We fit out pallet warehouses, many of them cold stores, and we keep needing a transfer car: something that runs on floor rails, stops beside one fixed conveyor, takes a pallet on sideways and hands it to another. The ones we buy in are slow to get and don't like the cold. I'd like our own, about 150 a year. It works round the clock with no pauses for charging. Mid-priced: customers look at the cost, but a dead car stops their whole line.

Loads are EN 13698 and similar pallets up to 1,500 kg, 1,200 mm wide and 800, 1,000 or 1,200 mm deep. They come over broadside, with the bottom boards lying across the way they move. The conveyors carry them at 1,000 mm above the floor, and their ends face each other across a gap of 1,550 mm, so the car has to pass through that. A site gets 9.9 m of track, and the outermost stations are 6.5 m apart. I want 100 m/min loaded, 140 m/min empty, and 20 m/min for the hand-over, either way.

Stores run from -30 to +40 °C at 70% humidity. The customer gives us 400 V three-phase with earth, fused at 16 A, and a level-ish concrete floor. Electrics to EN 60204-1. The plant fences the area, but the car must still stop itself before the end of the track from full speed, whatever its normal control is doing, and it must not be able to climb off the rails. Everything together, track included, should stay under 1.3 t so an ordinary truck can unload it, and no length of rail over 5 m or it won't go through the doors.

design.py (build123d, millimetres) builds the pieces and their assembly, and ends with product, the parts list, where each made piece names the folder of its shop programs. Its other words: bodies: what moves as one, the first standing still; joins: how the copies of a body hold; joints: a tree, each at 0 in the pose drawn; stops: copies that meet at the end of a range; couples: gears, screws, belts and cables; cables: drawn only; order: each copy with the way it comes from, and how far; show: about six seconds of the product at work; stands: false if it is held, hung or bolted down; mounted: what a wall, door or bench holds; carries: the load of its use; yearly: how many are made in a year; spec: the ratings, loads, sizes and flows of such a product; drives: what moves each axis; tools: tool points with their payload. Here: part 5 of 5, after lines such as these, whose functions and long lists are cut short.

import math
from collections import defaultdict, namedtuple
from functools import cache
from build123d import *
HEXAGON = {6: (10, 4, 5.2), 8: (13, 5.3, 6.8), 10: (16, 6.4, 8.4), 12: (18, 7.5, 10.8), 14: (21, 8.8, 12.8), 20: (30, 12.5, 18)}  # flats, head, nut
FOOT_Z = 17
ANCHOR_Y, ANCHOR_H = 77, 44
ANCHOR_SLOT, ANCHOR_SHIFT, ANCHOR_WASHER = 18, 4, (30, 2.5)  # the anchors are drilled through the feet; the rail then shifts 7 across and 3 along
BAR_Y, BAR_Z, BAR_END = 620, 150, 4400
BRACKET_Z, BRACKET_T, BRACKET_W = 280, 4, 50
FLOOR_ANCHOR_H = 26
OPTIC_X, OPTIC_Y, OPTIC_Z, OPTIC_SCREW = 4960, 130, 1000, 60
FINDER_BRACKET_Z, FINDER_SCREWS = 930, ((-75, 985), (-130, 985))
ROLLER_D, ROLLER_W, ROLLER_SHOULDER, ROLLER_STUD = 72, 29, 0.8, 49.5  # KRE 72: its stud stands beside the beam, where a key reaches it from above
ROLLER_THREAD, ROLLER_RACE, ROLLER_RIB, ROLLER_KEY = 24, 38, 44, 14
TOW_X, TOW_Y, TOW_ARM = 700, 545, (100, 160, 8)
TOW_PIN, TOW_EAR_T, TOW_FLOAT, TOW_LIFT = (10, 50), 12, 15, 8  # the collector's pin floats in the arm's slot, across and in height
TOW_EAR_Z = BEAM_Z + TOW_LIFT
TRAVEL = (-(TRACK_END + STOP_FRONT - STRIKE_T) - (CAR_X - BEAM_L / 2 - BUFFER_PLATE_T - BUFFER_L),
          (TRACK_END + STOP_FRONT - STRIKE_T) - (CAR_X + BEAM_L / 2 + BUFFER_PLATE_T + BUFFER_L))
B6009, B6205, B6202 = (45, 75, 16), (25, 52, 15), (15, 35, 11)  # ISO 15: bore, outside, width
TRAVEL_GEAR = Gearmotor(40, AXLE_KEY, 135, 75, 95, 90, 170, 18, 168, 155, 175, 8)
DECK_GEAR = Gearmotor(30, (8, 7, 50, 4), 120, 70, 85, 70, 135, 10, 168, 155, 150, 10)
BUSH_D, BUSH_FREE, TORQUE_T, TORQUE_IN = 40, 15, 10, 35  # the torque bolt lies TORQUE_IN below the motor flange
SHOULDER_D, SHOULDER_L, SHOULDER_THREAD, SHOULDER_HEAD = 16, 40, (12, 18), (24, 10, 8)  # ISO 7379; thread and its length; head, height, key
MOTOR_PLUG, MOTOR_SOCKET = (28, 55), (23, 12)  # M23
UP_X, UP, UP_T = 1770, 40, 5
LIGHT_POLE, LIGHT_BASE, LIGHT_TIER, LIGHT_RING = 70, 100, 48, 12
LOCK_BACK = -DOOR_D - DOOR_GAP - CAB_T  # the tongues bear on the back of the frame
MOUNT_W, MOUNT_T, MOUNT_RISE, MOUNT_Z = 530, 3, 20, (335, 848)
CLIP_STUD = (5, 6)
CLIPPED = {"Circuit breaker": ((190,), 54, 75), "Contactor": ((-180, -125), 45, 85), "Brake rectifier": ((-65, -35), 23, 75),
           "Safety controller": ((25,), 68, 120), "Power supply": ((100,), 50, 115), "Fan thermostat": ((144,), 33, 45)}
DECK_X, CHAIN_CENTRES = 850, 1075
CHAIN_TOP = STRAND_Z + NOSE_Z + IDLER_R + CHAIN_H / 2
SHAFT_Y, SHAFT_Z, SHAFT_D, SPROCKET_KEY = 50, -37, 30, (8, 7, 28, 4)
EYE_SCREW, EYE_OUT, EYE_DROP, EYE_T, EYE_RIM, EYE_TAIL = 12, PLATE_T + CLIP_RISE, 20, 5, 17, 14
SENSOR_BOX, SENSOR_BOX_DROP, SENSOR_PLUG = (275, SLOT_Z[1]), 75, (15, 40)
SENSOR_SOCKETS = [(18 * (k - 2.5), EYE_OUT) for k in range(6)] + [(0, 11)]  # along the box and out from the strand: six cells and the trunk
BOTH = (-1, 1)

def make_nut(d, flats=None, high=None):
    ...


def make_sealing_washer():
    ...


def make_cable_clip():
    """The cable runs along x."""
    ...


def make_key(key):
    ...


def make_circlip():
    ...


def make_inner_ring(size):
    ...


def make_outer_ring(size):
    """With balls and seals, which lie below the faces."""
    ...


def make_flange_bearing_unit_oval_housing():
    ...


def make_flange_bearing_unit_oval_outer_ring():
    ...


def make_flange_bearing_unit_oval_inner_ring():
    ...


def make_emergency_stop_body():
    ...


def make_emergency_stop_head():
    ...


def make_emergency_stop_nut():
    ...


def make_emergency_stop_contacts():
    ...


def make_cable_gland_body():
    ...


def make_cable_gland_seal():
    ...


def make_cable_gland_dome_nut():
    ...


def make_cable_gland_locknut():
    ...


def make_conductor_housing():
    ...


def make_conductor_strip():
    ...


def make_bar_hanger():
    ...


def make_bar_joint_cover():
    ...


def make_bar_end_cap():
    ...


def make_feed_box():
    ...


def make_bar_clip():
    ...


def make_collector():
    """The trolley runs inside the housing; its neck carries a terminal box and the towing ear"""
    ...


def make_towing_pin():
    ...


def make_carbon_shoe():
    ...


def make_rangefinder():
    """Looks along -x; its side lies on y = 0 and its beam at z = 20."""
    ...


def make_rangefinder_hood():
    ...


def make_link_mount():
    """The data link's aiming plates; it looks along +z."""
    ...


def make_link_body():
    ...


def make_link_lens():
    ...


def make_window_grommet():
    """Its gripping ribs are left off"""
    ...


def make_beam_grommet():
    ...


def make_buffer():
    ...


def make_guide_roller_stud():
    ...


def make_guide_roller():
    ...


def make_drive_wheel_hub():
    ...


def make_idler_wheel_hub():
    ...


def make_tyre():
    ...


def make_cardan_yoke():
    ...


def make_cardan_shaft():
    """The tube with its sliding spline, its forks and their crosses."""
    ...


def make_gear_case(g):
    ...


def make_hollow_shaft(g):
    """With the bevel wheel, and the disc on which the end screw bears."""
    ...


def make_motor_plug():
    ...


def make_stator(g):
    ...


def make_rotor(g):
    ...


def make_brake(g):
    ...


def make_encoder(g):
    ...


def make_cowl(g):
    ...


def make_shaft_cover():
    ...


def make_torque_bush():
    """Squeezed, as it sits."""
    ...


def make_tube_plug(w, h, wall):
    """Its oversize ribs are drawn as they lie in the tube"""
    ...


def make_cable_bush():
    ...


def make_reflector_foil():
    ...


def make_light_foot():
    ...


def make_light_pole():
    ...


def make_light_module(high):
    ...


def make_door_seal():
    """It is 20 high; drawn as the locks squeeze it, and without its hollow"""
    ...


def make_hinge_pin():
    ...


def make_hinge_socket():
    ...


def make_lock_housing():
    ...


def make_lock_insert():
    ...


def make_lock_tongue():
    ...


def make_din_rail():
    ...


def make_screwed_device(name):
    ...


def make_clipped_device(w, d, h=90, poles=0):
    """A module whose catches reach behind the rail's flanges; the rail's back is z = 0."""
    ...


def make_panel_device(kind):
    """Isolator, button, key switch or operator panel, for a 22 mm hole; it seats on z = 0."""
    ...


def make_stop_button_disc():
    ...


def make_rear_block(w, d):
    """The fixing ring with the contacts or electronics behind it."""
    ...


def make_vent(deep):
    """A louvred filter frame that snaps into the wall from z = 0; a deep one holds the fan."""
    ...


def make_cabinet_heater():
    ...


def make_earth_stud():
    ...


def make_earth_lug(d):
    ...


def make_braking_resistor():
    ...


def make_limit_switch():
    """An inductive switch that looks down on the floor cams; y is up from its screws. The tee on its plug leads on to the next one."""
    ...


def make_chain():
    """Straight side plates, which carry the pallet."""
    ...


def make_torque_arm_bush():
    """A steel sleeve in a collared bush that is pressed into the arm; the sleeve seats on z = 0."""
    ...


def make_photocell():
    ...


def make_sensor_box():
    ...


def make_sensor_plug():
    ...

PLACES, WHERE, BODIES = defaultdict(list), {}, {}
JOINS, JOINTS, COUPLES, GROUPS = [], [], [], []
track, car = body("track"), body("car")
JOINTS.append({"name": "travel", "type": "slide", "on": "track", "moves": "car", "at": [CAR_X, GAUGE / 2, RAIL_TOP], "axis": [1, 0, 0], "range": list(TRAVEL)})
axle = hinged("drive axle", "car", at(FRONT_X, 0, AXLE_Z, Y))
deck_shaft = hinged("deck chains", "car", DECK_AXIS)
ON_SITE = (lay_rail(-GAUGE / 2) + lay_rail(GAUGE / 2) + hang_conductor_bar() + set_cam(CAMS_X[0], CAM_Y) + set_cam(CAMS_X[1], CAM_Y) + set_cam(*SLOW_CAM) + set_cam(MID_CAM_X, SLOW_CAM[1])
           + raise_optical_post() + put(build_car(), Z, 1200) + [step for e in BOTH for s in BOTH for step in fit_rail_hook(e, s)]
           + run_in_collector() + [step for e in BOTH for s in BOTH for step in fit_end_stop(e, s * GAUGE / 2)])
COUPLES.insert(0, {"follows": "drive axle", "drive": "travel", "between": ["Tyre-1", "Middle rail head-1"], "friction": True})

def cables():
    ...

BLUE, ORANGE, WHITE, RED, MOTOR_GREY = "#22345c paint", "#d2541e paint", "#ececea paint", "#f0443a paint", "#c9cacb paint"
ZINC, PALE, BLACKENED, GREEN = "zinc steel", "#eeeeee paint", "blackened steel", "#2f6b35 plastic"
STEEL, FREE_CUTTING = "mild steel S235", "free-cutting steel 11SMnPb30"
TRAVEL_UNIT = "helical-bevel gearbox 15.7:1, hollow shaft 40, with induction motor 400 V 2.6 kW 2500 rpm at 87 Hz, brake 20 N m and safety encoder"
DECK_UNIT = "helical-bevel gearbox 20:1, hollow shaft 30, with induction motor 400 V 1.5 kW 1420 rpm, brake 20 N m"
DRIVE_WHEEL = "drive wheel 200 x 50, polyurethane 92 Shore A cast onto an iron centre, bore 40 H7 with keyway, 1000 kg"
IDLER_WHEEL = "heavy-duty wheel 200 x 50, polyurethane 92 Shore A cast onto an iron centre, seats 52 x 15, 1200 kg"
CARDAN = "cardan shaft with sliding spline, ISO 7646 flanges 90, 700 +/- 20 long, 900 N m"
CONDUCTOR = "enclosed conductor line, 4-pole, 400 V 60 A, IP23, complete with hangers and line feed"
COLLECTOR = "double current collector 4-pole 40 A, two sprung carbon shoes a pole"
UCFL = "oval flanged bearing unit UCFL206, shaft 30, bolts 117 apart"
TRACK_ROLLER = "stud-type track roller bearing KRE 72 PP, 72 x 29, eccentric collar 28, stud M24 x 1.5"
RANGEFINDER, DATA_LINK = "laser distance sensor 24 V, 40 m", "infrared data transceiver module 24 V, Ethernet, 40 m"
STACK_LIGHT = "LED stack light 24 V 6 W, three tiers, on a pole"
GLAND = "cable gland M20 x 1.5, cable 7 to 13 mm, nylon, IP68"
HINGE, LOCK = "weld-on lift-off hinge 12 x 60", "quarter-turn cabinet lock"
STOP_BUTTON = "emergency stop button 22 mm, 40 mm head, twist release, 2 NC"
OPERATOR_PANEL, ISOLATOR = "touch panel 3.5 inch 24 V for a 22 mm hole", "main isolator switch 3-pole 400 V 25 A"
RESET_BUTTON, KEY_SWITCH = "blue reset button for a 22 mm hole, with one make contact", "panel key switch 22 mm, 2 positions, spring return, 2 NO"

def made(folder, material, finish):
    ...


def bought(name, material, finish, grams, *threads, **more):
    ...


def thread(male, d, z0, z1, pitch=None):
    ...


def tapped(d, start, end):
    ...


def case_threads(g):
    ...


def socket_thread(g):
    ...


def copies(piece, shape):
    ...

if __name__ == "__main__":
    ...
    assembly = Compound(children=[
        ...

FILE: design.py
        *copies("Key 8x7x28", make_key(SPROCKET_KEY)),  # Key 8x7x28
        *copies("Key 8x7x50", make_key(DECK_GEAR.key)),  # Key 8x7x50
        *copies("Circlip 45", make_circlip()),  # Circlip 45
        *copies("Bearing 6009 inner ring", make_inner_ring(B6009)),  # Bearing 6009 inner ring
        *copies("Bearing 6009 outer ring", make_outer_ring(B6009)),  # Bearing 6009 outer ring
        *copies("Bearing 6205 inner ring", make_inner_ring(B6205)),  # Bearing 6205 inner ring
        *copies("Bearing 6205 outer ring", make_outer_ring(B6205)),  # Bearing 6205 outer ring
        *copies("Bearing 6202 inner ring", make_inner_ring(B6202)),  # Bearing 6202 inner ring
        *copies("Bearing 6202 outer ring", make_outer_ring(B6202)),  # Bearing 6202 outer ring
        *copies("Flange bearing housing", make_flange_bearing_unit_oval_housing()),  # Flange bearing housing
        *copies("Flange bearing outer ring", make_flange_bearing_unit_oval_outer_ring()),  # Flange bearing outer ring
        *copies("Flange bearing inner ring", make_flange_bearing_unit_oval_inner_ring()),  # Flange bearing inner ring
        *copies("Chain", make_chain()),  # Chain
        *copies("Drive wheel hub", make_drive_wheel_hub()),  # Drive wheel hub
        *copies("Tyre", make_tyre()),  # Tyre
        *copies("Idler wheel hub", make_idler_wheel_hub()),  # Idler wheel hub
        *copies("Idler tyre", make_tyre()),  # Idler tyre
        *copies("Cardan shaft", make_cardan_shaft()),  # Cardan shaft
        *copies("Cardan yoke", make_cardan_yoke()),  # Cardan yoke
        *copies("Guide roller stud", make_guide_roller_stud()),  # Guide roller stud
        *copies("Guide roller", make_guide_roller()),  # Guide roller
        *copies("Buffer", make_buffer()),  # Buffer
        *copies("Torque bush", make_torque_bush()),  # Torque bush
        *copies("Torque arm bush", make_torque_arm_bush()),  # Torque arm bush
        *copies("Motor plug", make_motor_plug()),  # Motor plug
        *copies("Shaft cover", make_shaft_cover()),  # Shaft cover
        *copies("Travel gear case", make_gear_case(TRAVEL_GEAR)),  # Travel gear case
        *copies("Travel hollow shaft", make_hollow_shaft(TRAVEL_GEAR)),  # Travel hollow shaft
        *copies("Travel motor stator", make_stator(TRAVEL_GEAR)),  # Travel motor stator
        *copies("Travel motor rotor", make_rotor(TRAVEL_GEAR)),  # Travel motor rotor
        *copies("Travel motor brake", make_brake(TRAVEL_GEAR)),  # Travel motor brake
        *copies("Travel motor encoder", make_encoder(TRAVEL_GEAR)),  # Travel motor encoder
        *copies("Travel motor cowl", make_cowl(TRAVEL_GEAR)),  # Travel motor cowl
        *copies("Deck gear case", make_gear_case(DECK_GEAR)),  # Deck gear case
        *copies("Deck hollow shaft", make_hollow_shaft(DECK_GEAR)),  # Deck hollow shaft
        *copies("Deck motor stator", make_stator(DECK_GEAR)),  # Deck motor stator
        *copies("Deck motor rotor", make_rotor(DECK_GEAR)),  # Deck motor rotor
        *copies("Deck motor brake", make_brake(DECK_GEAR)),  # Deck motor brake
        *copies("Deck motor cowl", make_cowl(DECK_GEAR)),  # Deck motor cowl
        *copies("Conductor housing", make_conductor_housing()),  # Conductor housing
        *copies("Conductor strip", make_conductor_strip()),  # Conductor strip
        *copies("Conductor hanger", make_bar_hanger()),  # Conductor hanger
        *copies("Conductor joint cover", make_bar_joint_cover()),  # Conductor joint cover
        *copies("Conductor feed box", make_feed_box()),  # Conductor feed box
        *copies("Conductor clip", make_bar_clip()),  # Conductor clip
        *copies("Conductor end cap", make_bar_end_cap()),  # Conductor end cap
        *copies("Collector trolley", make_collector()),  # Collector trolley
        *copies("Collector carbon shoe", make_carbon_shoe()),  # Collector carbon shoe
        *copies("Towing pin", make_towing_pin()),  # Towing pin
        *copies("Rangefinder", make_rangefinder()),  # Rangefinder
        *copies("Rangefinder hood", make_rangefinder_hood()),  # Rangefinder hood
        *copies("Data link mount", make_link_mount()),  # Data link mount
        *copies("Data link body", make_link_body()),  # Data link body
        *copies("Data link lens", make_link_lens()),  # Data link lens
        *copies("Reflector foil", make_reflector_foil()),  # Reflector foil
        *copies("Stack light foot", make_light_foot()),  # Stack light foot
        *copies("Stack light pole", make_light_pole()),  # Stack light pole
        *copies("Stack light base", make_light_module(LIGHT_BASE)),  # Stack light base
        *copies("Stack light clear tier", make_light_module(LIGHT_TIER)),  # Stack light clear tier
        *copies("Stack light green tier", make_light_module(LIGHT_TIER)),  # Stack light green tier
        *copies("Stack light red tier", make_light_module(LIGHT_TIER)),  # Stack light red tier
        *copies("Stack light ring", make_light_module(LIGHT_RING)),  # Stack light ring
        *copies("Hinge pin", make_hinge_pin()),  # Hinge pin
        *copies("Hinge socket", make_hinge_socket()),  # Hinge socket
        *copies("Lock housing", make_lock_housing()),  # Lock housing
        *copies("Lock insert", make_lock_insert()),  # Lock insert
        *copies("Lock tongue", make_lock_tongue()),  # Lock tongue
        *copies("Door seal", make_door_seal()),  # Door seal
        *copies("Cable gland body", make_cable_gland_body()),  # Cable gland body
        *copies("Cable gland seal", make_cable_gland_seal()),  # Cable gland seal
        *copies("Cable gland dome nut", make_cable_gland_dome_nut()),  # Cable gland dome nut
        *copies("Cable gland locknut", make_cable_gland_locknut()),  # Cable gland locknut
        *copies("DIN rail", make_din_rail()),  # DIN rail
        *copies("Travel inverter", make_screwed_device("Travel inverter")),  # Travel inverter
        *copies("Deck inverter", make_screwed_device("Deck inverter")),  # Deck inverter
        *copies("Controller", make_screwed_device("Controller")),  # Controller
        *copies("Circuit breaker", make_clipped_device(*CLIPPED["Circuit breaker"][1:])),  # Circuit breaker
        *copies("Contactor", make_clipped_device(*CLIPPED["Contactor"][1:])),  # Contactor
        *copies("Brake rectifier", make_clipped_device(*CLIPPED["Brake rectifier"][1:])),  # Brake rectifier
        *copies("Safety controller", make_clipped_device(*CLIPPED["Safety controller"][1:])),  # Safety controller
        *copies("Fan thermostat", make_clipped_device(*CLIPPED["Fan thermostat"][1:])),  # Fan thermostat
        *copies("Power supply", make_clipped_device(*CLIPPED["Power supply"][1:])),  # Power supply
        *copies("Terminal row", make_clipped_device(440, 50, 56, 44)),  # Terminal row
        *copies("Operator panel", make_panel_device("panel")),  # Operator panel
        *copies("Operator panel rear block", make_rear_block(90, 46)),  # Operator panel rear block
        *copies("Isolator", make_panel_device("isolator")),  # Isolator
        *copies("Isolator rear block", make_rear_block(50, 70)),  # Isolator rear block
        *copies("Reset button", make_panel_device("button")),  # Reset button
        *copies("Reset button rear block", make_rear_block(30, 46)),  # Reset button rear block
        *copies("Override key switch", make_panel_device("key")),  # Override key switch
        *copies("Override key switch rear block", make_rear_block(30, 46)),  # Override key switch rear block
        *copies("Stop button body", make_emergency_stop_body()),  # Stop button body
        *copies("Stop button head", make_emergency_stop_head()),  # Stop button head
        *copies("Stop button nut", make_emergency_stop_nut()),  # Stop button nut
        *copies("Stop button contacts", make_emergency_stop_contacts()),  # Stop button contacts
        *copies("Stop button disc", make_stop_button_disc()),  # Stop button disc
        *copies("Braking resistor", make_braking_resistor()),  # Braking resistor
        *copies("Limit sensor", make_limit_switch()),  # Limit sensor
        *copies("Slow-down sensor", make_limit_switch()),  # Slow-down sensor
        *copies("Photocell", make_photocell()),  # Photocell
        *copies("Photocell nut", make_nut(18, 24, 4)),  # Photocell nut
        *copies("Sensor junction box", make_sensor_box()),  # Sensor junction box
        *copies("Sensor plug", make_sensor_plug()),  # Sensor plug
        *copies("Filter fan", make_vent(40)),  # Filter fan
        *copies("Outlet filter", make_vent(12)),  # Outlet filter
        *copies("Earth stud", make_earth_stud()),  # Earth stud

        *copies("Earth lug", make_earth_lug(8)),  # Earth lug
        *copies("Rail earth lug", make_earth_lug(12)),  # Rail earth lug
        *copies("Upright plug", make_tube_plug(UP, UP, UP_T)),  # Upright plug
        *copies("Sealing washer", make_sealing_washer()),  # Sealing washer
        *copies("Cable clip", make_cable_clip()),  # Cable clip
        *copies("Cabinet heater", make_cabinet_heater()),  # Cabinet heater
        *copies("Cable bush", make_cable_bush()),  # Cable bush
        *copies("Window grommet", make_window_grommet()),  # Window grommet
        *copies("Beam grommet", make_beam_grommet()),  # Beam grommet
    ])

product = {
    "name": "Rail-guided pallet transfer shuttle",
    "yearly": 150,
    "pieces": {
        "Middle rail base": made("middle_rail_base", STEEL, ZINC),
        "End rail base": made("end_rail_base", STEEL, ZINC),
        "Middle rail web": made("middle_rail_web", STEEL, ZINC),
        "End rail web": made("end_rail_web", STEEL, ZINC),
        "Middle rail head": made("middle_rail_head", STEEL, ZINC),
        "End rail head": made("end_rail_head", STEEL, ZINC),
        "Rail foot": made("rail_foot", STEEL, BLUE),
        "Rail joint plate": made("rail_joint_plate", STEEL, ZINC),
        "Rail end plate": made("rail_end_plate", STEEL, ZINC),
        "Stop strike plate": made("stop_strike_plate", STEEL, BLUE),
        "Stop cheek": made("stop_cheek", STEEL, BLUE),
        "Stop packer": made("stop_packer", STEEL, BLUE),
        "Stop jack bar": made("stop_jack_bar", STEEL, BLUE),
        "Limit ramp": made("limit_ramp", "galvanised steel DX51D", PALE),
        "Limit vane": made("limit_vane", "galvanised steel DX51D", PALE),
        "Conductor post base": made("conductor_post_base", STEEL, BLUE),
        "Conductor post": made("conductor_post", STEEL, BLUE),
        "Hanger bracket": made("hanger_bracket", STEEL, PALE),
        "Post channel": made("post_channel", STEEL, BLUE),
        "Post foot": made("post_foot", STEEL, BLUE),
        "Post foot back": made("post_foot_back", STEEL, BLUE),
        "Post gusset": made("post_gusset", STEEL, BLUE),
        "Post clamp bar": made("post_clamp_bar", STEEL, BLUE),
        "Rangefinder bracket": made("rangefinder_bracket", STEEL, BLUE),
        "Post link bracket": made("post_link_bracket", STEEL, BLUE),
        "Side beam": made("side_beam", "structural steel S355", ORANGE),
        "Drive wheel box": made("drive_wheel_box", "structural steel S355", ORANGE),
        "Front cross member": made("front_cross_member", STEEL, ORANGE),
        "Rear cross member": made("rear_cross_member", STEEL, ORANGE),
        "Cross duct": made("cross_duct", STEEL, ORANGE),
        "Tow arm": made("tow_arm", STEEL, ORANGE),
        "Travel torque plate": made("travel_torque_plate", STEEL, ORANGE),
        "Rear pad": made("rear_pad", STEEL, ORANGE),
        "Front pad": made("front_pad", STEEL, ORANGE),
        "Tall upright": made("tall_upright", STEEL, ORANGE),
        "Low upright": made("low_upright", STEEL, ORANGE),
        "Short upright": made("short_upright", STEEL, ORANGE),
        "Upright rail": made("upright_rail", STEEL, ORANGE),
        "Upright head": made("upright_head", STEEL, ORANGE),
        "Upright gusset": made("upright_gusset", STEEL, ORANGE),
        "Car link bracket": made("car_link_bracket", STEEL, ORANGE),
        "Buffer plate": made("buffer_plate", STEEL, ORANGE),
        "Buffer tab": made("buffer_tab", STEEL, ORANGE),
        "Tapped strip": made("tapped_strip", STEEL, ORANGE),
        "Guide roller plate": made("guide_roller_plate", STEEL, ORANGE),
        "Guide cheek": made("guide_cheek", STEEL, ORANGE),
        "Rail hook": made("rail_hook", "structural steel S355", PALE),
        "Rail scraper": made("rail_scraper", "acetal (POM)", "white plastic"),
        "Scraper strip": made("scraper_strip", STEEL, ORANGE),
        "Bearing housing": made("bearing_housing", "steel C45", BLACKENED),
        "Motor stub axle": made("motor_stub_axle", "alloy steel 42CrMo4", BLACKENED),
        "Far stub axle": made("far_stub_axle", "alloy steel 42CrMo4", BLACKENED),
        "Coupling hub": made("coupling_hub", "steel C45", BLACKENED),
        "Drive wheel spacer": made("drive_wheel_spacer", FREE_CUTTING, BLACKENED),
        "Axle end washer": made("axle_end_washer", "steel C45", BLACKENED),
        "Wheel pin": made("wheel_pin", "steel C45", BLACKENED),
        "Wheel pin cap": made("wheel_pin_cap", FREE_CUTTING, ORANGE),
        "Clamp sleeve": made("clamp_sleeve", FREE_CUTTING, BLACKENED),
        "Wheel spacer": made("wheel_spacer", FREE_CUTTING, BLACKENED),
        "Bearing spacer": made("bearing_spacer", FREE_CUTTING, BLACKENED),
        "Reflector panel": made("reflector_panel", "aluminium 5052-H32", "#a6a9b6 paint"),
        "Light bracket": made("light_bracket", STEEL, ORANGE),
        "Cabinet shell": made("cabinet_shell", "steel DC01", WHITE),
        "Cabinet lid": made("cabinet_lid", "steel DC01", WHITE),
        "Cabinet frame": made("cabinet_frame", "steel DC01", WHITE),
        "Cabinet door": made("cabinet_door", "steel DC01", WHITE),
        "Mounting plate": made("mounting_plate", "galvanised steel DX51D", ZINC),
        "Leg": made("leg", STEEL, BLUE),
        "Leg shoe": made("leg_shoe", STEEL, BLUE),
        "Leg foot": made("leg_foot", STEEL, BLUE),
        "Bearer": made("bearer", STEEL, BLUE),
        "Lower rail": made("lower_rail", STEEL, BLUE),
        "Tie": made("tie", STEEL, BLUE),
        "Tie plate": made("tie_plate", STEEL, BLUE),
        "Strand clamp plate": made("strand_clamp_plate", STEEL, ZINC),
        "Toe clamp": made("toe_clamp", STEEL, ZINC),
        "Strand beam": made("strand_beam", "aluminium 6063-T6", "aluminium"),
        "Chain guide": made("chain_guide", "HDPE", GREEN),
        "Return strip": made("return_strip", "HDPE", GREEN),
        "Guide disc": made("guide_disc", "acetal (POM)", GREEN),
        "Nose cheek": made("nose_cheek", "aluminium 6061-T6", "aluminium"),
        "Drive sprocket": made("drive_sprocket", "steel C45", BLACKENED),
        "Idler sprocket": made("idler_sprocket", "steel C45", BLACKENED),
        "Idler pin": made("idler_pin", "steel C45", BLACKENED),
        "Idler spacer": made("idler_spacer", FREE_CUTTING, BLACKENED),
        "Bearing plate": made("bearing_plate", STEEL, BLUE),
        "Cover plate": made("cover_plate", STEEL, BLUE),
        "Deck torque arm": made("deck_torque_arm", STEEL, BLUE),
        "Torque block": made("torque_block", STEEL, ZINC),
        "Chain guard": made("chain_guard", "steel DC01", BLUE),
        "Guard bar": made("guard_bar", STEEL, ZINC),
        "Take-up bar": made("take_up_bar", STEEL, ZINC),
        "Take-up yoke": made("take_up_yoke", "structural steel S355", BLACKENED),
        "Deck shaft": made("deck_shaft", "steel C45", "#4a69a8 paint"),
        "Photocell bracket": made("photocell_bracket", STEEL, ZINC),
        "Inner photocell bracket": made("inner_photocell_bracket", STEEL, ZINC),
        "Bolt M6x16": {"bought": "ISO4017 M6x16", "finish": ZINC},
        "Bolt M8x25": {"bought": "ISO4017 M8x25", "finish": ZINC},
        "Bolt M8x30": {"bought": "ISO4017 M8x30", "finish": ZINC},
        "Bolt M8x35": {"bought": "ISO4017 M8x35", "finish": ZINC},
        "Bolt M8x55": {"bought": "ISO4017 M8x55", "finish": ZINC},
        "Bolt M8x90": {"bought": "ISO4017 M8x90", "finish": ZINC},
        "Bolt M10x20": {"bought": "ISO4017 M10x20", "finish": ZINC},
        "Bolt M12x30": {"bought": "ISO4017 M12x30", "finish": ZINC},
        "Bolt M12x60": {"bought": "ISO4017 M12x60", "finish": ZINC},
        "Bolt M12x120": {"bought": "ISO4017 M12x120", "finish": ZINC},
        "Bolt M14x35": {"bought": "ISO4017 M14x35", "finish": ZINC},
        "Nut M6": {"bought": "ISO4032 M6", "finish": ZINC},
        "Nut M8": {"bought": "ISO4032 M8", "finish": ZINC},
        "Nut M10": {"bought": "ISO4032 M10", "finish": ZINC},
        "Nut M12": {"bought": "ISO4032 M12", "finish": ZINC},
        "Nut M14": {"bought": "ISO4032 M14", "finish": ZINC},
        "Nut M20": {"bought": "ISO4032 M20", "finish": ZINC},
        "Button screw M5x10, nylon patch": {"bought": "ISO7380 M5x10", "finish": ZINC},
        "Button screw M6x10, thread lock": {"bought": "ISO7380 M6x10", "finish": ZINC},
        "Button screw M6x12, thread lock": {"bought": "ISO7380 M6x12", "finish": ZINC},
        "Set screw M6x8": {"bought": "ISO4026 M6x8", "finish": ZINC},
        "Tapping screw 4.2x13": {"bought": "TAPPING 4.2x13", "finish": ZINC},
        "Tapping screw 4.2x32": {"bought": "TAPPING 4.2x32", "finish": ZINC},
        "Nut M24x1.5": bought("hexagon nut ISO 8673 M24 x 1.5", "steel", ZINC, 110, thread(False, ROLLER_THREAD, 0, 21.5, 1.5)),
        "Washer nut M12": bought("hexagon nut M12 with captive washer 30", "steel", ZINC, 28, thread(False, 12, 0, ANCHOR_WASHER[1] + HEXAGON[12][2])),
        "Hinge clip": {"bought": "DIN6799 5", "finish": ZINC},
        "Clinch nut M5": {"bought": "CLINCH M5", "finish": ZINC},
        "Countersunk screw M6x16": {"bought": "ISO10642 M6x16", "finish": ZINC},
        "Levelling stud M20": {"bought": "ROD M20x160", "finish": ZINC},
        "Flange bolt M8x16": bought("hex flange bolt M8 x 16, class 8.8, serrated, zinc plated, DIN 6921", "steel", ZINC, 14, thread(True, 8, 0, -16)),
        "Flange bolt M8x20": bought("hex flange bolt M8 x 20, class 8.8, serrated, zinc plated, DIN 6921", "steel", ZINC, 16, thread(True, 8, 0, -20)),
        "Levelling anchor": bought("bonded floor anchor stud M12 with levelling nut", "steel", ZINC, 45, thread(True, 12, FOOT_Z, ANCHOR_H)),
        "Floor anchor": bought("wedge floor anchor stud M12", "steel", ZINC, 25, thread(True, 12, 0, -FLOOR_ANCHOR_H)),
        "Slot nut M8": bought("T-slot nut for profile, slot 8, M8, steel", "steel", ZINC, 12, thread(False, 8, 1.2, -6.4)),
        "Large washer M16": bought("large washer ISO 7093 M16", "steel", ZINC, 41),
        "Shoulder screw 16x40": bought("shoulder screw 16 x 40, M12, ISO 7379, 12.9", "alloy steel 12.9", BLACKENED, 108, thread(True, SHOULDER_THREAD[0], 0, -SHOULDER_THREAD[1])),
        "Ring nut M20": bought("lock nut M20 x 1.5", "brass", "nickel", 10, thread(False, 20, 0, 6, 1.5)),
        "Standoff M8": bought("hexagon standoff M8 x 20, female, weld-on", "steel", "steel", 16, thread(False, 8, 2, MOUNT_RISE)),
        "Key 12x8x63": bought("parallel key DIN6885 A 12 x 8 x 63, steel C45", "steel C45", "bright steel", 45),
        "Key 12x8x50": bought("parallel key DIN6885 A 12 x 8 x 50, steel C45", "steel C45", "bright steel", 36),
        "Key 8x7x36": bought("parallel key DIN6885 A 8 x 7 x 36, steel C45", "steel C45", "bright steel", 15),
        "Key 8x7x28": bought("parallel key DIN6885 A 8 x 7 x 28, steel C45", "steel C45", "bright steel", 12),
        "Key 8x7x50": bought("parallel key DIN6885 A 8 x 7 x 50, steel C45", "steel C45", "bright steel", 21),
        "Circlip 45": bought("shaft circlip DIN 471 45 x 1.75, groove 42.5 x 1.85", "spring steel", BLACKENED, 7.5, flexible=True),
        "Bearing 6009 inner ring": bought("sealed ball bearing 6009-2RS, 45 x 75 x 16, 22.1 kN", "bearing steel 100Cr6", "bright steel", 85),
        "Bearing 6009 outer ring": bought("sealed ball bearing 6009-2RS, 45 x 75 x 16, 22.1 kN", "bearing steel 100Cr6", "bright steel", 160),
        "Bearing 6205 inner ring": bought("BEARING 6205", "bearing steel 100Cr6", "bright steel", 45),
        "Bearing 6205 outer ring": bought("BEARING 6205", "bearing steel 100Cr6", "bright steel", 83),
        "Bearing 6202 inner ring": bought("BEARING 6202", "bearing steel 100Cr6", "bright steel", 16),
        "Bearing 6202 outer ring": bought("BEARING 6202", "bearing steel 100Cr6", "bright steel", 29),
        "Flange bearing housing": bought(UCFL, "cast iron", "#3f5b96 paint", 620),
        "Flange bearing outer ring": bought(UCFL, "bearing steel 100Cr6 with rubber seals", "bright steel", 170),
        "Flange bearing inner ring": bought(UCFL, "bearing steel 100Cr6", "bright steel", 140),
        "Chain": bought("roller chain 12B-1, straight side plates, 184 pitches", "steel", "grey steel", 4400),
        "Drive wheel hub": bought(DRIVE_WHEEL, "cast iron", MOTOR_GREY, 4900),
        "Tyre": bought(DRIVE_WHEEL, "polyurethane 92 Shore A", "#77797c plastic", 420),
        "Idler wheel hub": bought(IDLER_WHEEL, "cast iron", MOTOR_GREY, 4600),
        "Idler tyre": bought(IDLER_WHEEL, "polyurethane 92 Shore A", "#77797c plastic", 420),
        "Cardan shaft": bought(CARDAN, "steel", "black paint", 4600),
        "Cardan yoke": bought(CARDAN, "steel", "black paint", 600),
        "Guide roller stud": bought(TRACK_ROLLER, "steel", "bright steel", 420, thread(True, ROLLER_THREAD, ROLLER_STUD - 25, ROLLER_STUD, 1.5)),
        "Guide roller": bought(TRACK_ROLLER, "bearing steel 100Cr6", "bright steel", 620),
        "Buffer": bought("polyurethane crane buffer 80 x 65, stud M12", "rubber", "black rubber", 260, thread(True, 12, 0, -14)),
        "Torque bush": bought(f"torque arm buffer {BUSH_D}, free length {BUSH_FREE}, 70 Shore A", "rubber NR", "black rubber", 20),
        "Torque arm bush": bought("collared rubber torque arm bush 40, bonded to a steel sleeve 12 x 22 x 48", "steel", "black rubber", 125),
        "Motor plug": bought("keyed power plug M23, 8-pole, 630 V 28 A", "zinc", "nickel", 120, thread(False, MOTOR_SOCKET[0], 0, MOTOR_SOCKET[1], 1)),
        "Shaft cover": bought("hollow shaft end cover", "PA6", MOTOR_GREY, 70),
        "Travel gear case": bought(TRAVEL_UNIT, "cast iron", MOTOR_GREY, 13500, *case_threads(TRAVEL_GEAR)),
        "Travel hollow shaft": bought(TRAVEL_UNIT, "steel", "bright steel", 3600),
        "Travel motor stator": bought(TRAVEL_UNIT, "aluminium", MOTOR_GREY, 12500, socket_thread(TRAVEL_GEAR)),
        "Travel motor rotor": bought(TRAVEL_UNIT, "steel", "bright steel", 5200),
        "Travel motor brake": bought(TRAVEL_UNIT, "steel", BLACKENED, 2900),
        "Travel motor encoder": bought(TRAVEL_UNIT, "aluminium", "black paint", 300),
        "Travel motor cowl": bought(TRAVEL_UNIT, "steel", MOTOR_GREY, 800),
        "Deck gear case": bought(DECK_UNIT, "cast iron", MOTOR_GREY, 9000, *case_threads(DECK_GEAR)),
        "Deck hollow shaft": bought(DECK_UNIT, "steel", "bright steel", 2500),
        "Deck motor stator": bought(DECK_UNIT, "aluminium", MOTOR_GREY, 12500, socket_thread(DECK_GEAR)),
        "Deck motor rotor": bought(DECK_UNIT, "steel", "bright steel", 5200),
        "Deck motor brake": bought(DECK_UNIT, "steel", BLACKENED, 2900),
        "Deck motor cowl": bought(DECK_UNIT, "steel", MOTOR_GREY, 700),
        "Conductor housing": bought(CONDUCTOR, "PVC", "#e4e4e2 plastic", 12500),
        "Conductor strip": bought(CONDUCTOR, "copper", "copper", 2200),
        "Conductor hanger": bought(CONDUCTOR, "steel", PALE, 300, thread(True, 8, BRACKET_Z - BAR_Z, BRACKET_Z - BAR_Z + 14)),
        "Conductor joint cover": bought(CONDUCTOR, "PA6", "black plastic", 300),
        "Conductor feed box": bought(CONDUCTOR, "PA6", "black plastic", 900),
        "Conductor clip": bought(CONDUCTOR, "PA6", "grey plastic", 40),
        "Conductor end cap": bought("end cap for enclosed conductor bar", "PA6", "black plastic", 320),
        "Collector trolley": bought(COLLECTOR, "PA6", "dark grey plastic", 600, tapped(12, *[(0, TOW_Y - BAR_Y, TOW_EAR_Z - BAR_Z + z) for z in (TOW_EAR_T, 0)])),
        "Collector carbon shoe": bought(COLLECTOR, "copper graphite", "#30302e paint", 20),
        "Towing pin": bought(COLLECTOR, "steel", ZINC, 55, thread(True, 12, 0, -TOW_EAR_T)),
        "Rangefinder": bought(RANGEFINDER, "aluminium", RED, 1500, *[tapped(6, (x, 0, z - OPTIC_Z), (x, -12, z - OPTIC_Z)) for x, z in FINDER_SCREWS]),
        "Rangefinder hood": bought(RANGEFINDER, "PA6", "black plastic", 100),
        "Data link mount": bought(DATA_LINK, "aluminium", "aluminium", 500, *[tapped(6, (0, s * OPTIC_SCREW, 0), (0, s * OPTIC_SCREW, 8)) for s in BOTH]),
        "Data link body": bought(DATA_LINK, "aluminium", RED, 1100),
        "Data link lens": bought(DATA_LINK, "PC", "#a9aaad plastic", 25),
        "Reflector foil": bought("self-adhesive retroreflective foil", "acrylic", "white plastic", 40),
        "Stack light foot": bought(STACK_LIGHT, "PC", "black plastic", 30),
        "Stack light pole": bought(STACK_LIGHT, "aluminium", "aluminium", 25),
        "Stack light base": bought(STACK_LIGHT, "PC", "black plastic", 160),
        "Stack light clear tier": bought(STACK_LIGHT, "PC", "#ededed plastic", 60),
        "Stack light green tier": bought(STACK_LIGHT, "PC", "#0b6b30 plastic", 60),
        "Stack light red tier": bought(STACK_LIGHT, "PC", "#c8101c plastic", 60),
        "Stack light ring": bought(STACK_LIGHT, "PC", "#38383b plastic", 20),
        "Hinge pin": bought(HINGE, "mild steel S235", WHITE, 65),
        "Hinge socket": bought(HINGE, "mild steel S235", WHITE, 25),
        "Lock housing": bought(LOCK, "zinc", WHITE, 40, thread(True, 20, -1.2, -18, 1.5)),
        "Lock insert": bought(LOCK, "zinc", WHITE, 22, thread(False, 6, LOCK_BACK - 3, LOCK_BACK + 12)),
        "Lock tongue": bought("cam 42 mm with run-on ramps, for a quarter-turn cabinet lock", "steel", ZINC, 20),
        "Door seal": bought("self-adhesive EPDM foam door gasket 10 x 20 with a hollow bulb, 40 N/m, drawn as squeezed", "foam", "black rubber", 110),
        "Cable gland body": bought(GLAND, "pa6", "light grey plastic", 6.5, thread(True, 20, 1, -8, 1.5)),
        "Cable gland seal": bought(GLAND, "rubber", "black rubber", 2.1),
        "Cable gland dome nut": bought(GLAND, "pa6", "light grey plastic", 4.2),
        "Cable gland locknut": bought(GLAND, "pa6", "light grey plastic", 2, thread(False, 20, -2, -8, 1.5)),
        "DIN rail": bought("top hat rail EN 60715 35 x 7.5", "steel", ZINC, 170),
        "Travel inverter": bought("frequency inverter 400 V 3 kW 7.3 A, safe torque off, brake chopper, encoder input", "PC-ABS V0", "dark grey plastic", 2600),
        "Deck inverter": bought("frequency inverter 400 V 1.5 kW 4.1 A, safe torque off", "PC-ABS V0", "dark grey plastic", 1600),
        "Controller": bought("programmable controller 24 V 10 W with Ethernet", "PC-ABS V0", "#55606b plastic", 600),
        "Circuit breaker": bought("circuit breaker (fuse) 3-pole 400 V C16", "PA6 V0", "light grey plastic", 350),
        "Contactor": bought("contactor 3-pole 400 V 18 A, coil 24 V", "PA6 V0", "grey plastic", 400),
        "Brake rectifier": bought("brake rectifier 400 V 1.5 A, 24 V control input", "PA6 V0", "black plastic", 120),
        "Safety controller": bought("two-channel safety controller 24 V with speed and position monitor and safe field bus, PL d", "PA6 V0", "yellow plastic", 450),
        "Fan thermostat": bought("DIN rail thermostat 24 V, closes above 35 C", "PA6 V0", "light grey plastic", 50),
        "Power supply": bought("DIN rail power supply 400 V to 24 V 5 A 120 W", "PA6 V0", "grey plastic", 600),
        "Terminal row": bought("row of 44 DIN rail terminal blocks 4 mm2, 32 A", "PA6 V0", "grey plastic", 600),
        "Operator panel": bought(OPERATOR_PANEL, "PA6", "dark grey plastic", 180, thread(True, 22, 0, -16, 1.5)),
        "Operator panel rear block": bought(OPERATOR_PANEL, "PA6 V0", "grey plastic", 220, thread(False, 22, 0, 16, 1.5)),
        "Isolator": bought(ISOLATOR, "PA6", "red plastic", 60, thread(True, 22, 0, -16, 1.5)),
        "Isolator rear block": bought(ISOLATOR, "PA6 V0", "grey plastic", 100, thread(False, 22, 0, 16, 1.5)),
        "Reset button": bought(RESET_BUTTON, "PA6", "blue plastic", 15, thread(True, 22, 0, -16, 1.5)),
        "Reset button rear block": bought(RESET_BUTTON, "PA6 V0", "grey plastic", 25, thread(False, 22, 0, 16, 1.5)),
        "Override key switch": bought(KEY_SWITCH, "PA6", "black plastic", 36, thread(True, 22, 0, -16, 1.5)),
        "Override key switch rear block": bought(KEY_SWITCH, "PA6 V0", "grey plastic", 25, thread(False, 22, 0, 16, 1.5)),
        "Stop button body": bought(STOP_BUTTON, "pa6", "black plastic", 14, thread(True, 22, -13, -0.5, 1.5)),
        "Stop button head": bought(STOP_BUTTON, "pa6", "red plastic", 14),
        "Stop button nut": bought(STOP_BUTTON, "pa6", "grey plastic", 4, thread(False, 22, -8, -2, 1.5)),
        "Stop button contacts": bought(STOP_BUTTON, "pa6", "grey plastic", 28),
        "Stop button disc": bought("yellow backing disc 60 mm for a stop button", "PVC", "yellow plastic", 2),
        "Braking resistor": bought("braking resistor 100 ohm in an aluminium case, with thermal cut-out", "aluminium", "aluminium", 600),
        "Limit sensor": bought("inductive safety sensor 24 V, 40 x 40, range 20 mm", "PBT-GF30", "yellow plastic", 220),
        "Slow-down sensor": bought("inductive safety sensor 24 V, 40 x 40, range 20 mm", "PBT-GF30", "yellow plastic", 220),
        "Photocell": bought("diffuse photocell sensor M18, 24 V", "brass", "nickel", 60, thread(True, 18, 0, -EYE_TAIL, 1)),
        "Photocell nut": bought("thin nut M18 x 1", "brass", "nickel", 8, thread(False, 18, 0, 4, 1)),
        "Sensor junction box": bought("junction box with seven keyed M12 sockets", "PA6", "black plastic", 220,
                                      *[{**tapped(12, (u, -SENSOR_BOX_DROP, v), (u, 10 - SENSOR_BOX_DROP, v)), "pitch": 1} for u, v in SENSOR_SOCKETS]),
        "Sensor plug": bought("keyed plug M12 x 1, moulded onto its lead", "brass", "black plastic", 14, thread(True, 12, 0, -9, 1)),
        "Filter fan": bought("filter fan 24 V 3 W, 50 m3/h, for a cut-out of 92 x 92", "ABS V0", "light grey plastic", 250),
        "Outlet filter": bought("outlet filter for a cut-out of 92 x 92", "ABS V0", "light grey plastic", 80),
        "Earth stud": bought("weld-on earth stud M8 with contact collar", "mild steel S235", "copper", 11, thread(True, 8, 4, 16)),
        "Earth lug": bought("toothed ring terminal M8, 6 mm2", "copper", "tin", 3),
        "Rail earth lug": bought("toothed ring terminal M12, 6 mm2", "copper", "tin", 5),
        "Upright plug": bought("ribbed plug for tube 40 x 40 x 5", "LDPE", "#d2541e plastic", 6),
        "Sealing washer": bought("sealing washer 8.4 x 22, steel with bonded EPDM", "steel", ZINC, 4),
        "Cable clip": bought("rubber-lined steel cable clamp on a stand-off 25 mm, stud M5", "steel", ZINC, 16, thread(True, CLIP_STUD[0], 0, -CLIP_STUD[1])),
        "Cabinet heater": bought("touch-safe PTC enclosure fan heater 400 V 400 W, 45 m3/h, with thermostat and thermal fuse", "aluminium", "black paint", 900),
        "Cable bush": bought("push-in cable grommet bush 18 x 45", "LDPE", "black plastic", 5),
        "Window grommet": bought("push-in cable grommet 70 x 50", "LDPE", "black plastic", 8),
        "Beam grommet": bought("push-in cable grommet bush 25 x 9", "LDPE", "black plastic", 2),
    },
    "bodies": BODIES,
    "joins": JOINS,
    "joints": JOINTS,
    "couples": COUPLES,
    "stops": [{"joint": "travel", "at": TRAVEL[0], "between": ["Buffer-1", "Stop strike plate-1"]},
              {"joint": "travel", "at": TRAVEL[1], "between": ["Buffer-3", "Stop strike plate-3"]}],
    # Travel: 10 N m x 15.7 x 0.96 on wheels of 200; 100 m/min at 87 Hz, 140 m/min empty at 120 Hz.
    # Deck: 10 N m x 20 x 0.95, which pulls the chains with 4150 N; 71 rpm x 15 teeth x 19.05 = 20 m/min.
    "drives": [{"joint": "travel", "by": ["Travel motor stator-1", "Travel motor rotor-1"], "rated": 1500, "peak": 2400, "speed": 2333, "brake": True},
               {"joint": "deck chains", "by": ["Deck motor stator-1", "Deck motor rotor-1"], "rated": 190, "peak": 285, "speed": 426, "brake": True}],
    "tools": [{"on": "Chain-2", "at": [DECK_X, 0, CHAIN_TOP], "payload_kg": 1500}],
    "carries": [{"on": ["Chain guide-1", "Chain guide-2", "Chain guide-3"], "newtons": 14700}],
    # 400 V, three phases and earth, 16 A: feed box, conductor bar, collector, cable "supply" (4 x 2.5), isolator, breaker, two contactors.
    #   Travel motor, 6 A (peak 10): travel inverter, cable "travel" (4 x 1.5 and a brake pair); its brake: rectifier 1, same cable;
    #   its encoder: the inverter's and the safety controller's inputs, cable "encoder"; braking resistor: the inverter's chopper, cable "resistor".
    #   Deck motor, 3.4 A (peak 5.1): deck inverter, cable "deck"; its brake: rectifier 2, same cable.
    #   Cabinet heater, 1 A: from two phases behind the breaker, switched by its own thermostat. With the filter fan at rest the box loses 10.5 W/K: +8 C inside at -30 C.
    # 24 V, 5 A, from the power supply behind the breaker: controller, operator panel, safety controller, and the filter fan through its thermostat.
    #   data link: the controller's Ethernet, cable "link"; the rangefinder's reading comes from the post over this link.
    #   Stop button, limit sensor and both slow-down sensors (cable "limit"): the safety controller. On a stop, the limit, or a speed over the braking curve,
    #   it takes the torque off both inverters and drops both contactors, so that the brakes close. Only the reset button, or the plant's, starts it again.
    #   While the override key is held, the car may creep off a limit; the slow-down vane that it passed last tells which way.
    #   The fence's gate switches and fixed stop buttons are the plant's, as is the bar's isolator. They act by safe telegrams over the link, whose loss is a stop too.
    # The rangefinder and the data link on the post have their 24 V from the plant, through the floor.
    "cables": cables(),
    # Each weldment is coated, with threads, seats and earth studs masked, before anything is screwed to it
    "order": GROUPS + ON_SITE,
    "show": [{"move": {"travel": -2400}, "seconds": 1.8}, {"move": {"deck chains": 420}, "seconds": 1, "steady": True},
             {"move": {"travel": 1400}, "seconds": 2.5}, {"move": {"deck chains": 0}, "seconds": 1, "steady": True}, {"move": {"travel": 0}, "seconds": 1.2}],
    # The track is anchored. It lies inside the plant's fence, which guards the car, its shafts and its chains.
    "stands": False,
    "mounted": [copy for copy in BODIES["track"] if "anchor" in copy],
    "spec": {"grams": 1140000, "volts": 400, "watts": 4500, "celsius": [-30, 40], "hot": {"Cabinet heater-1": 80}},
}
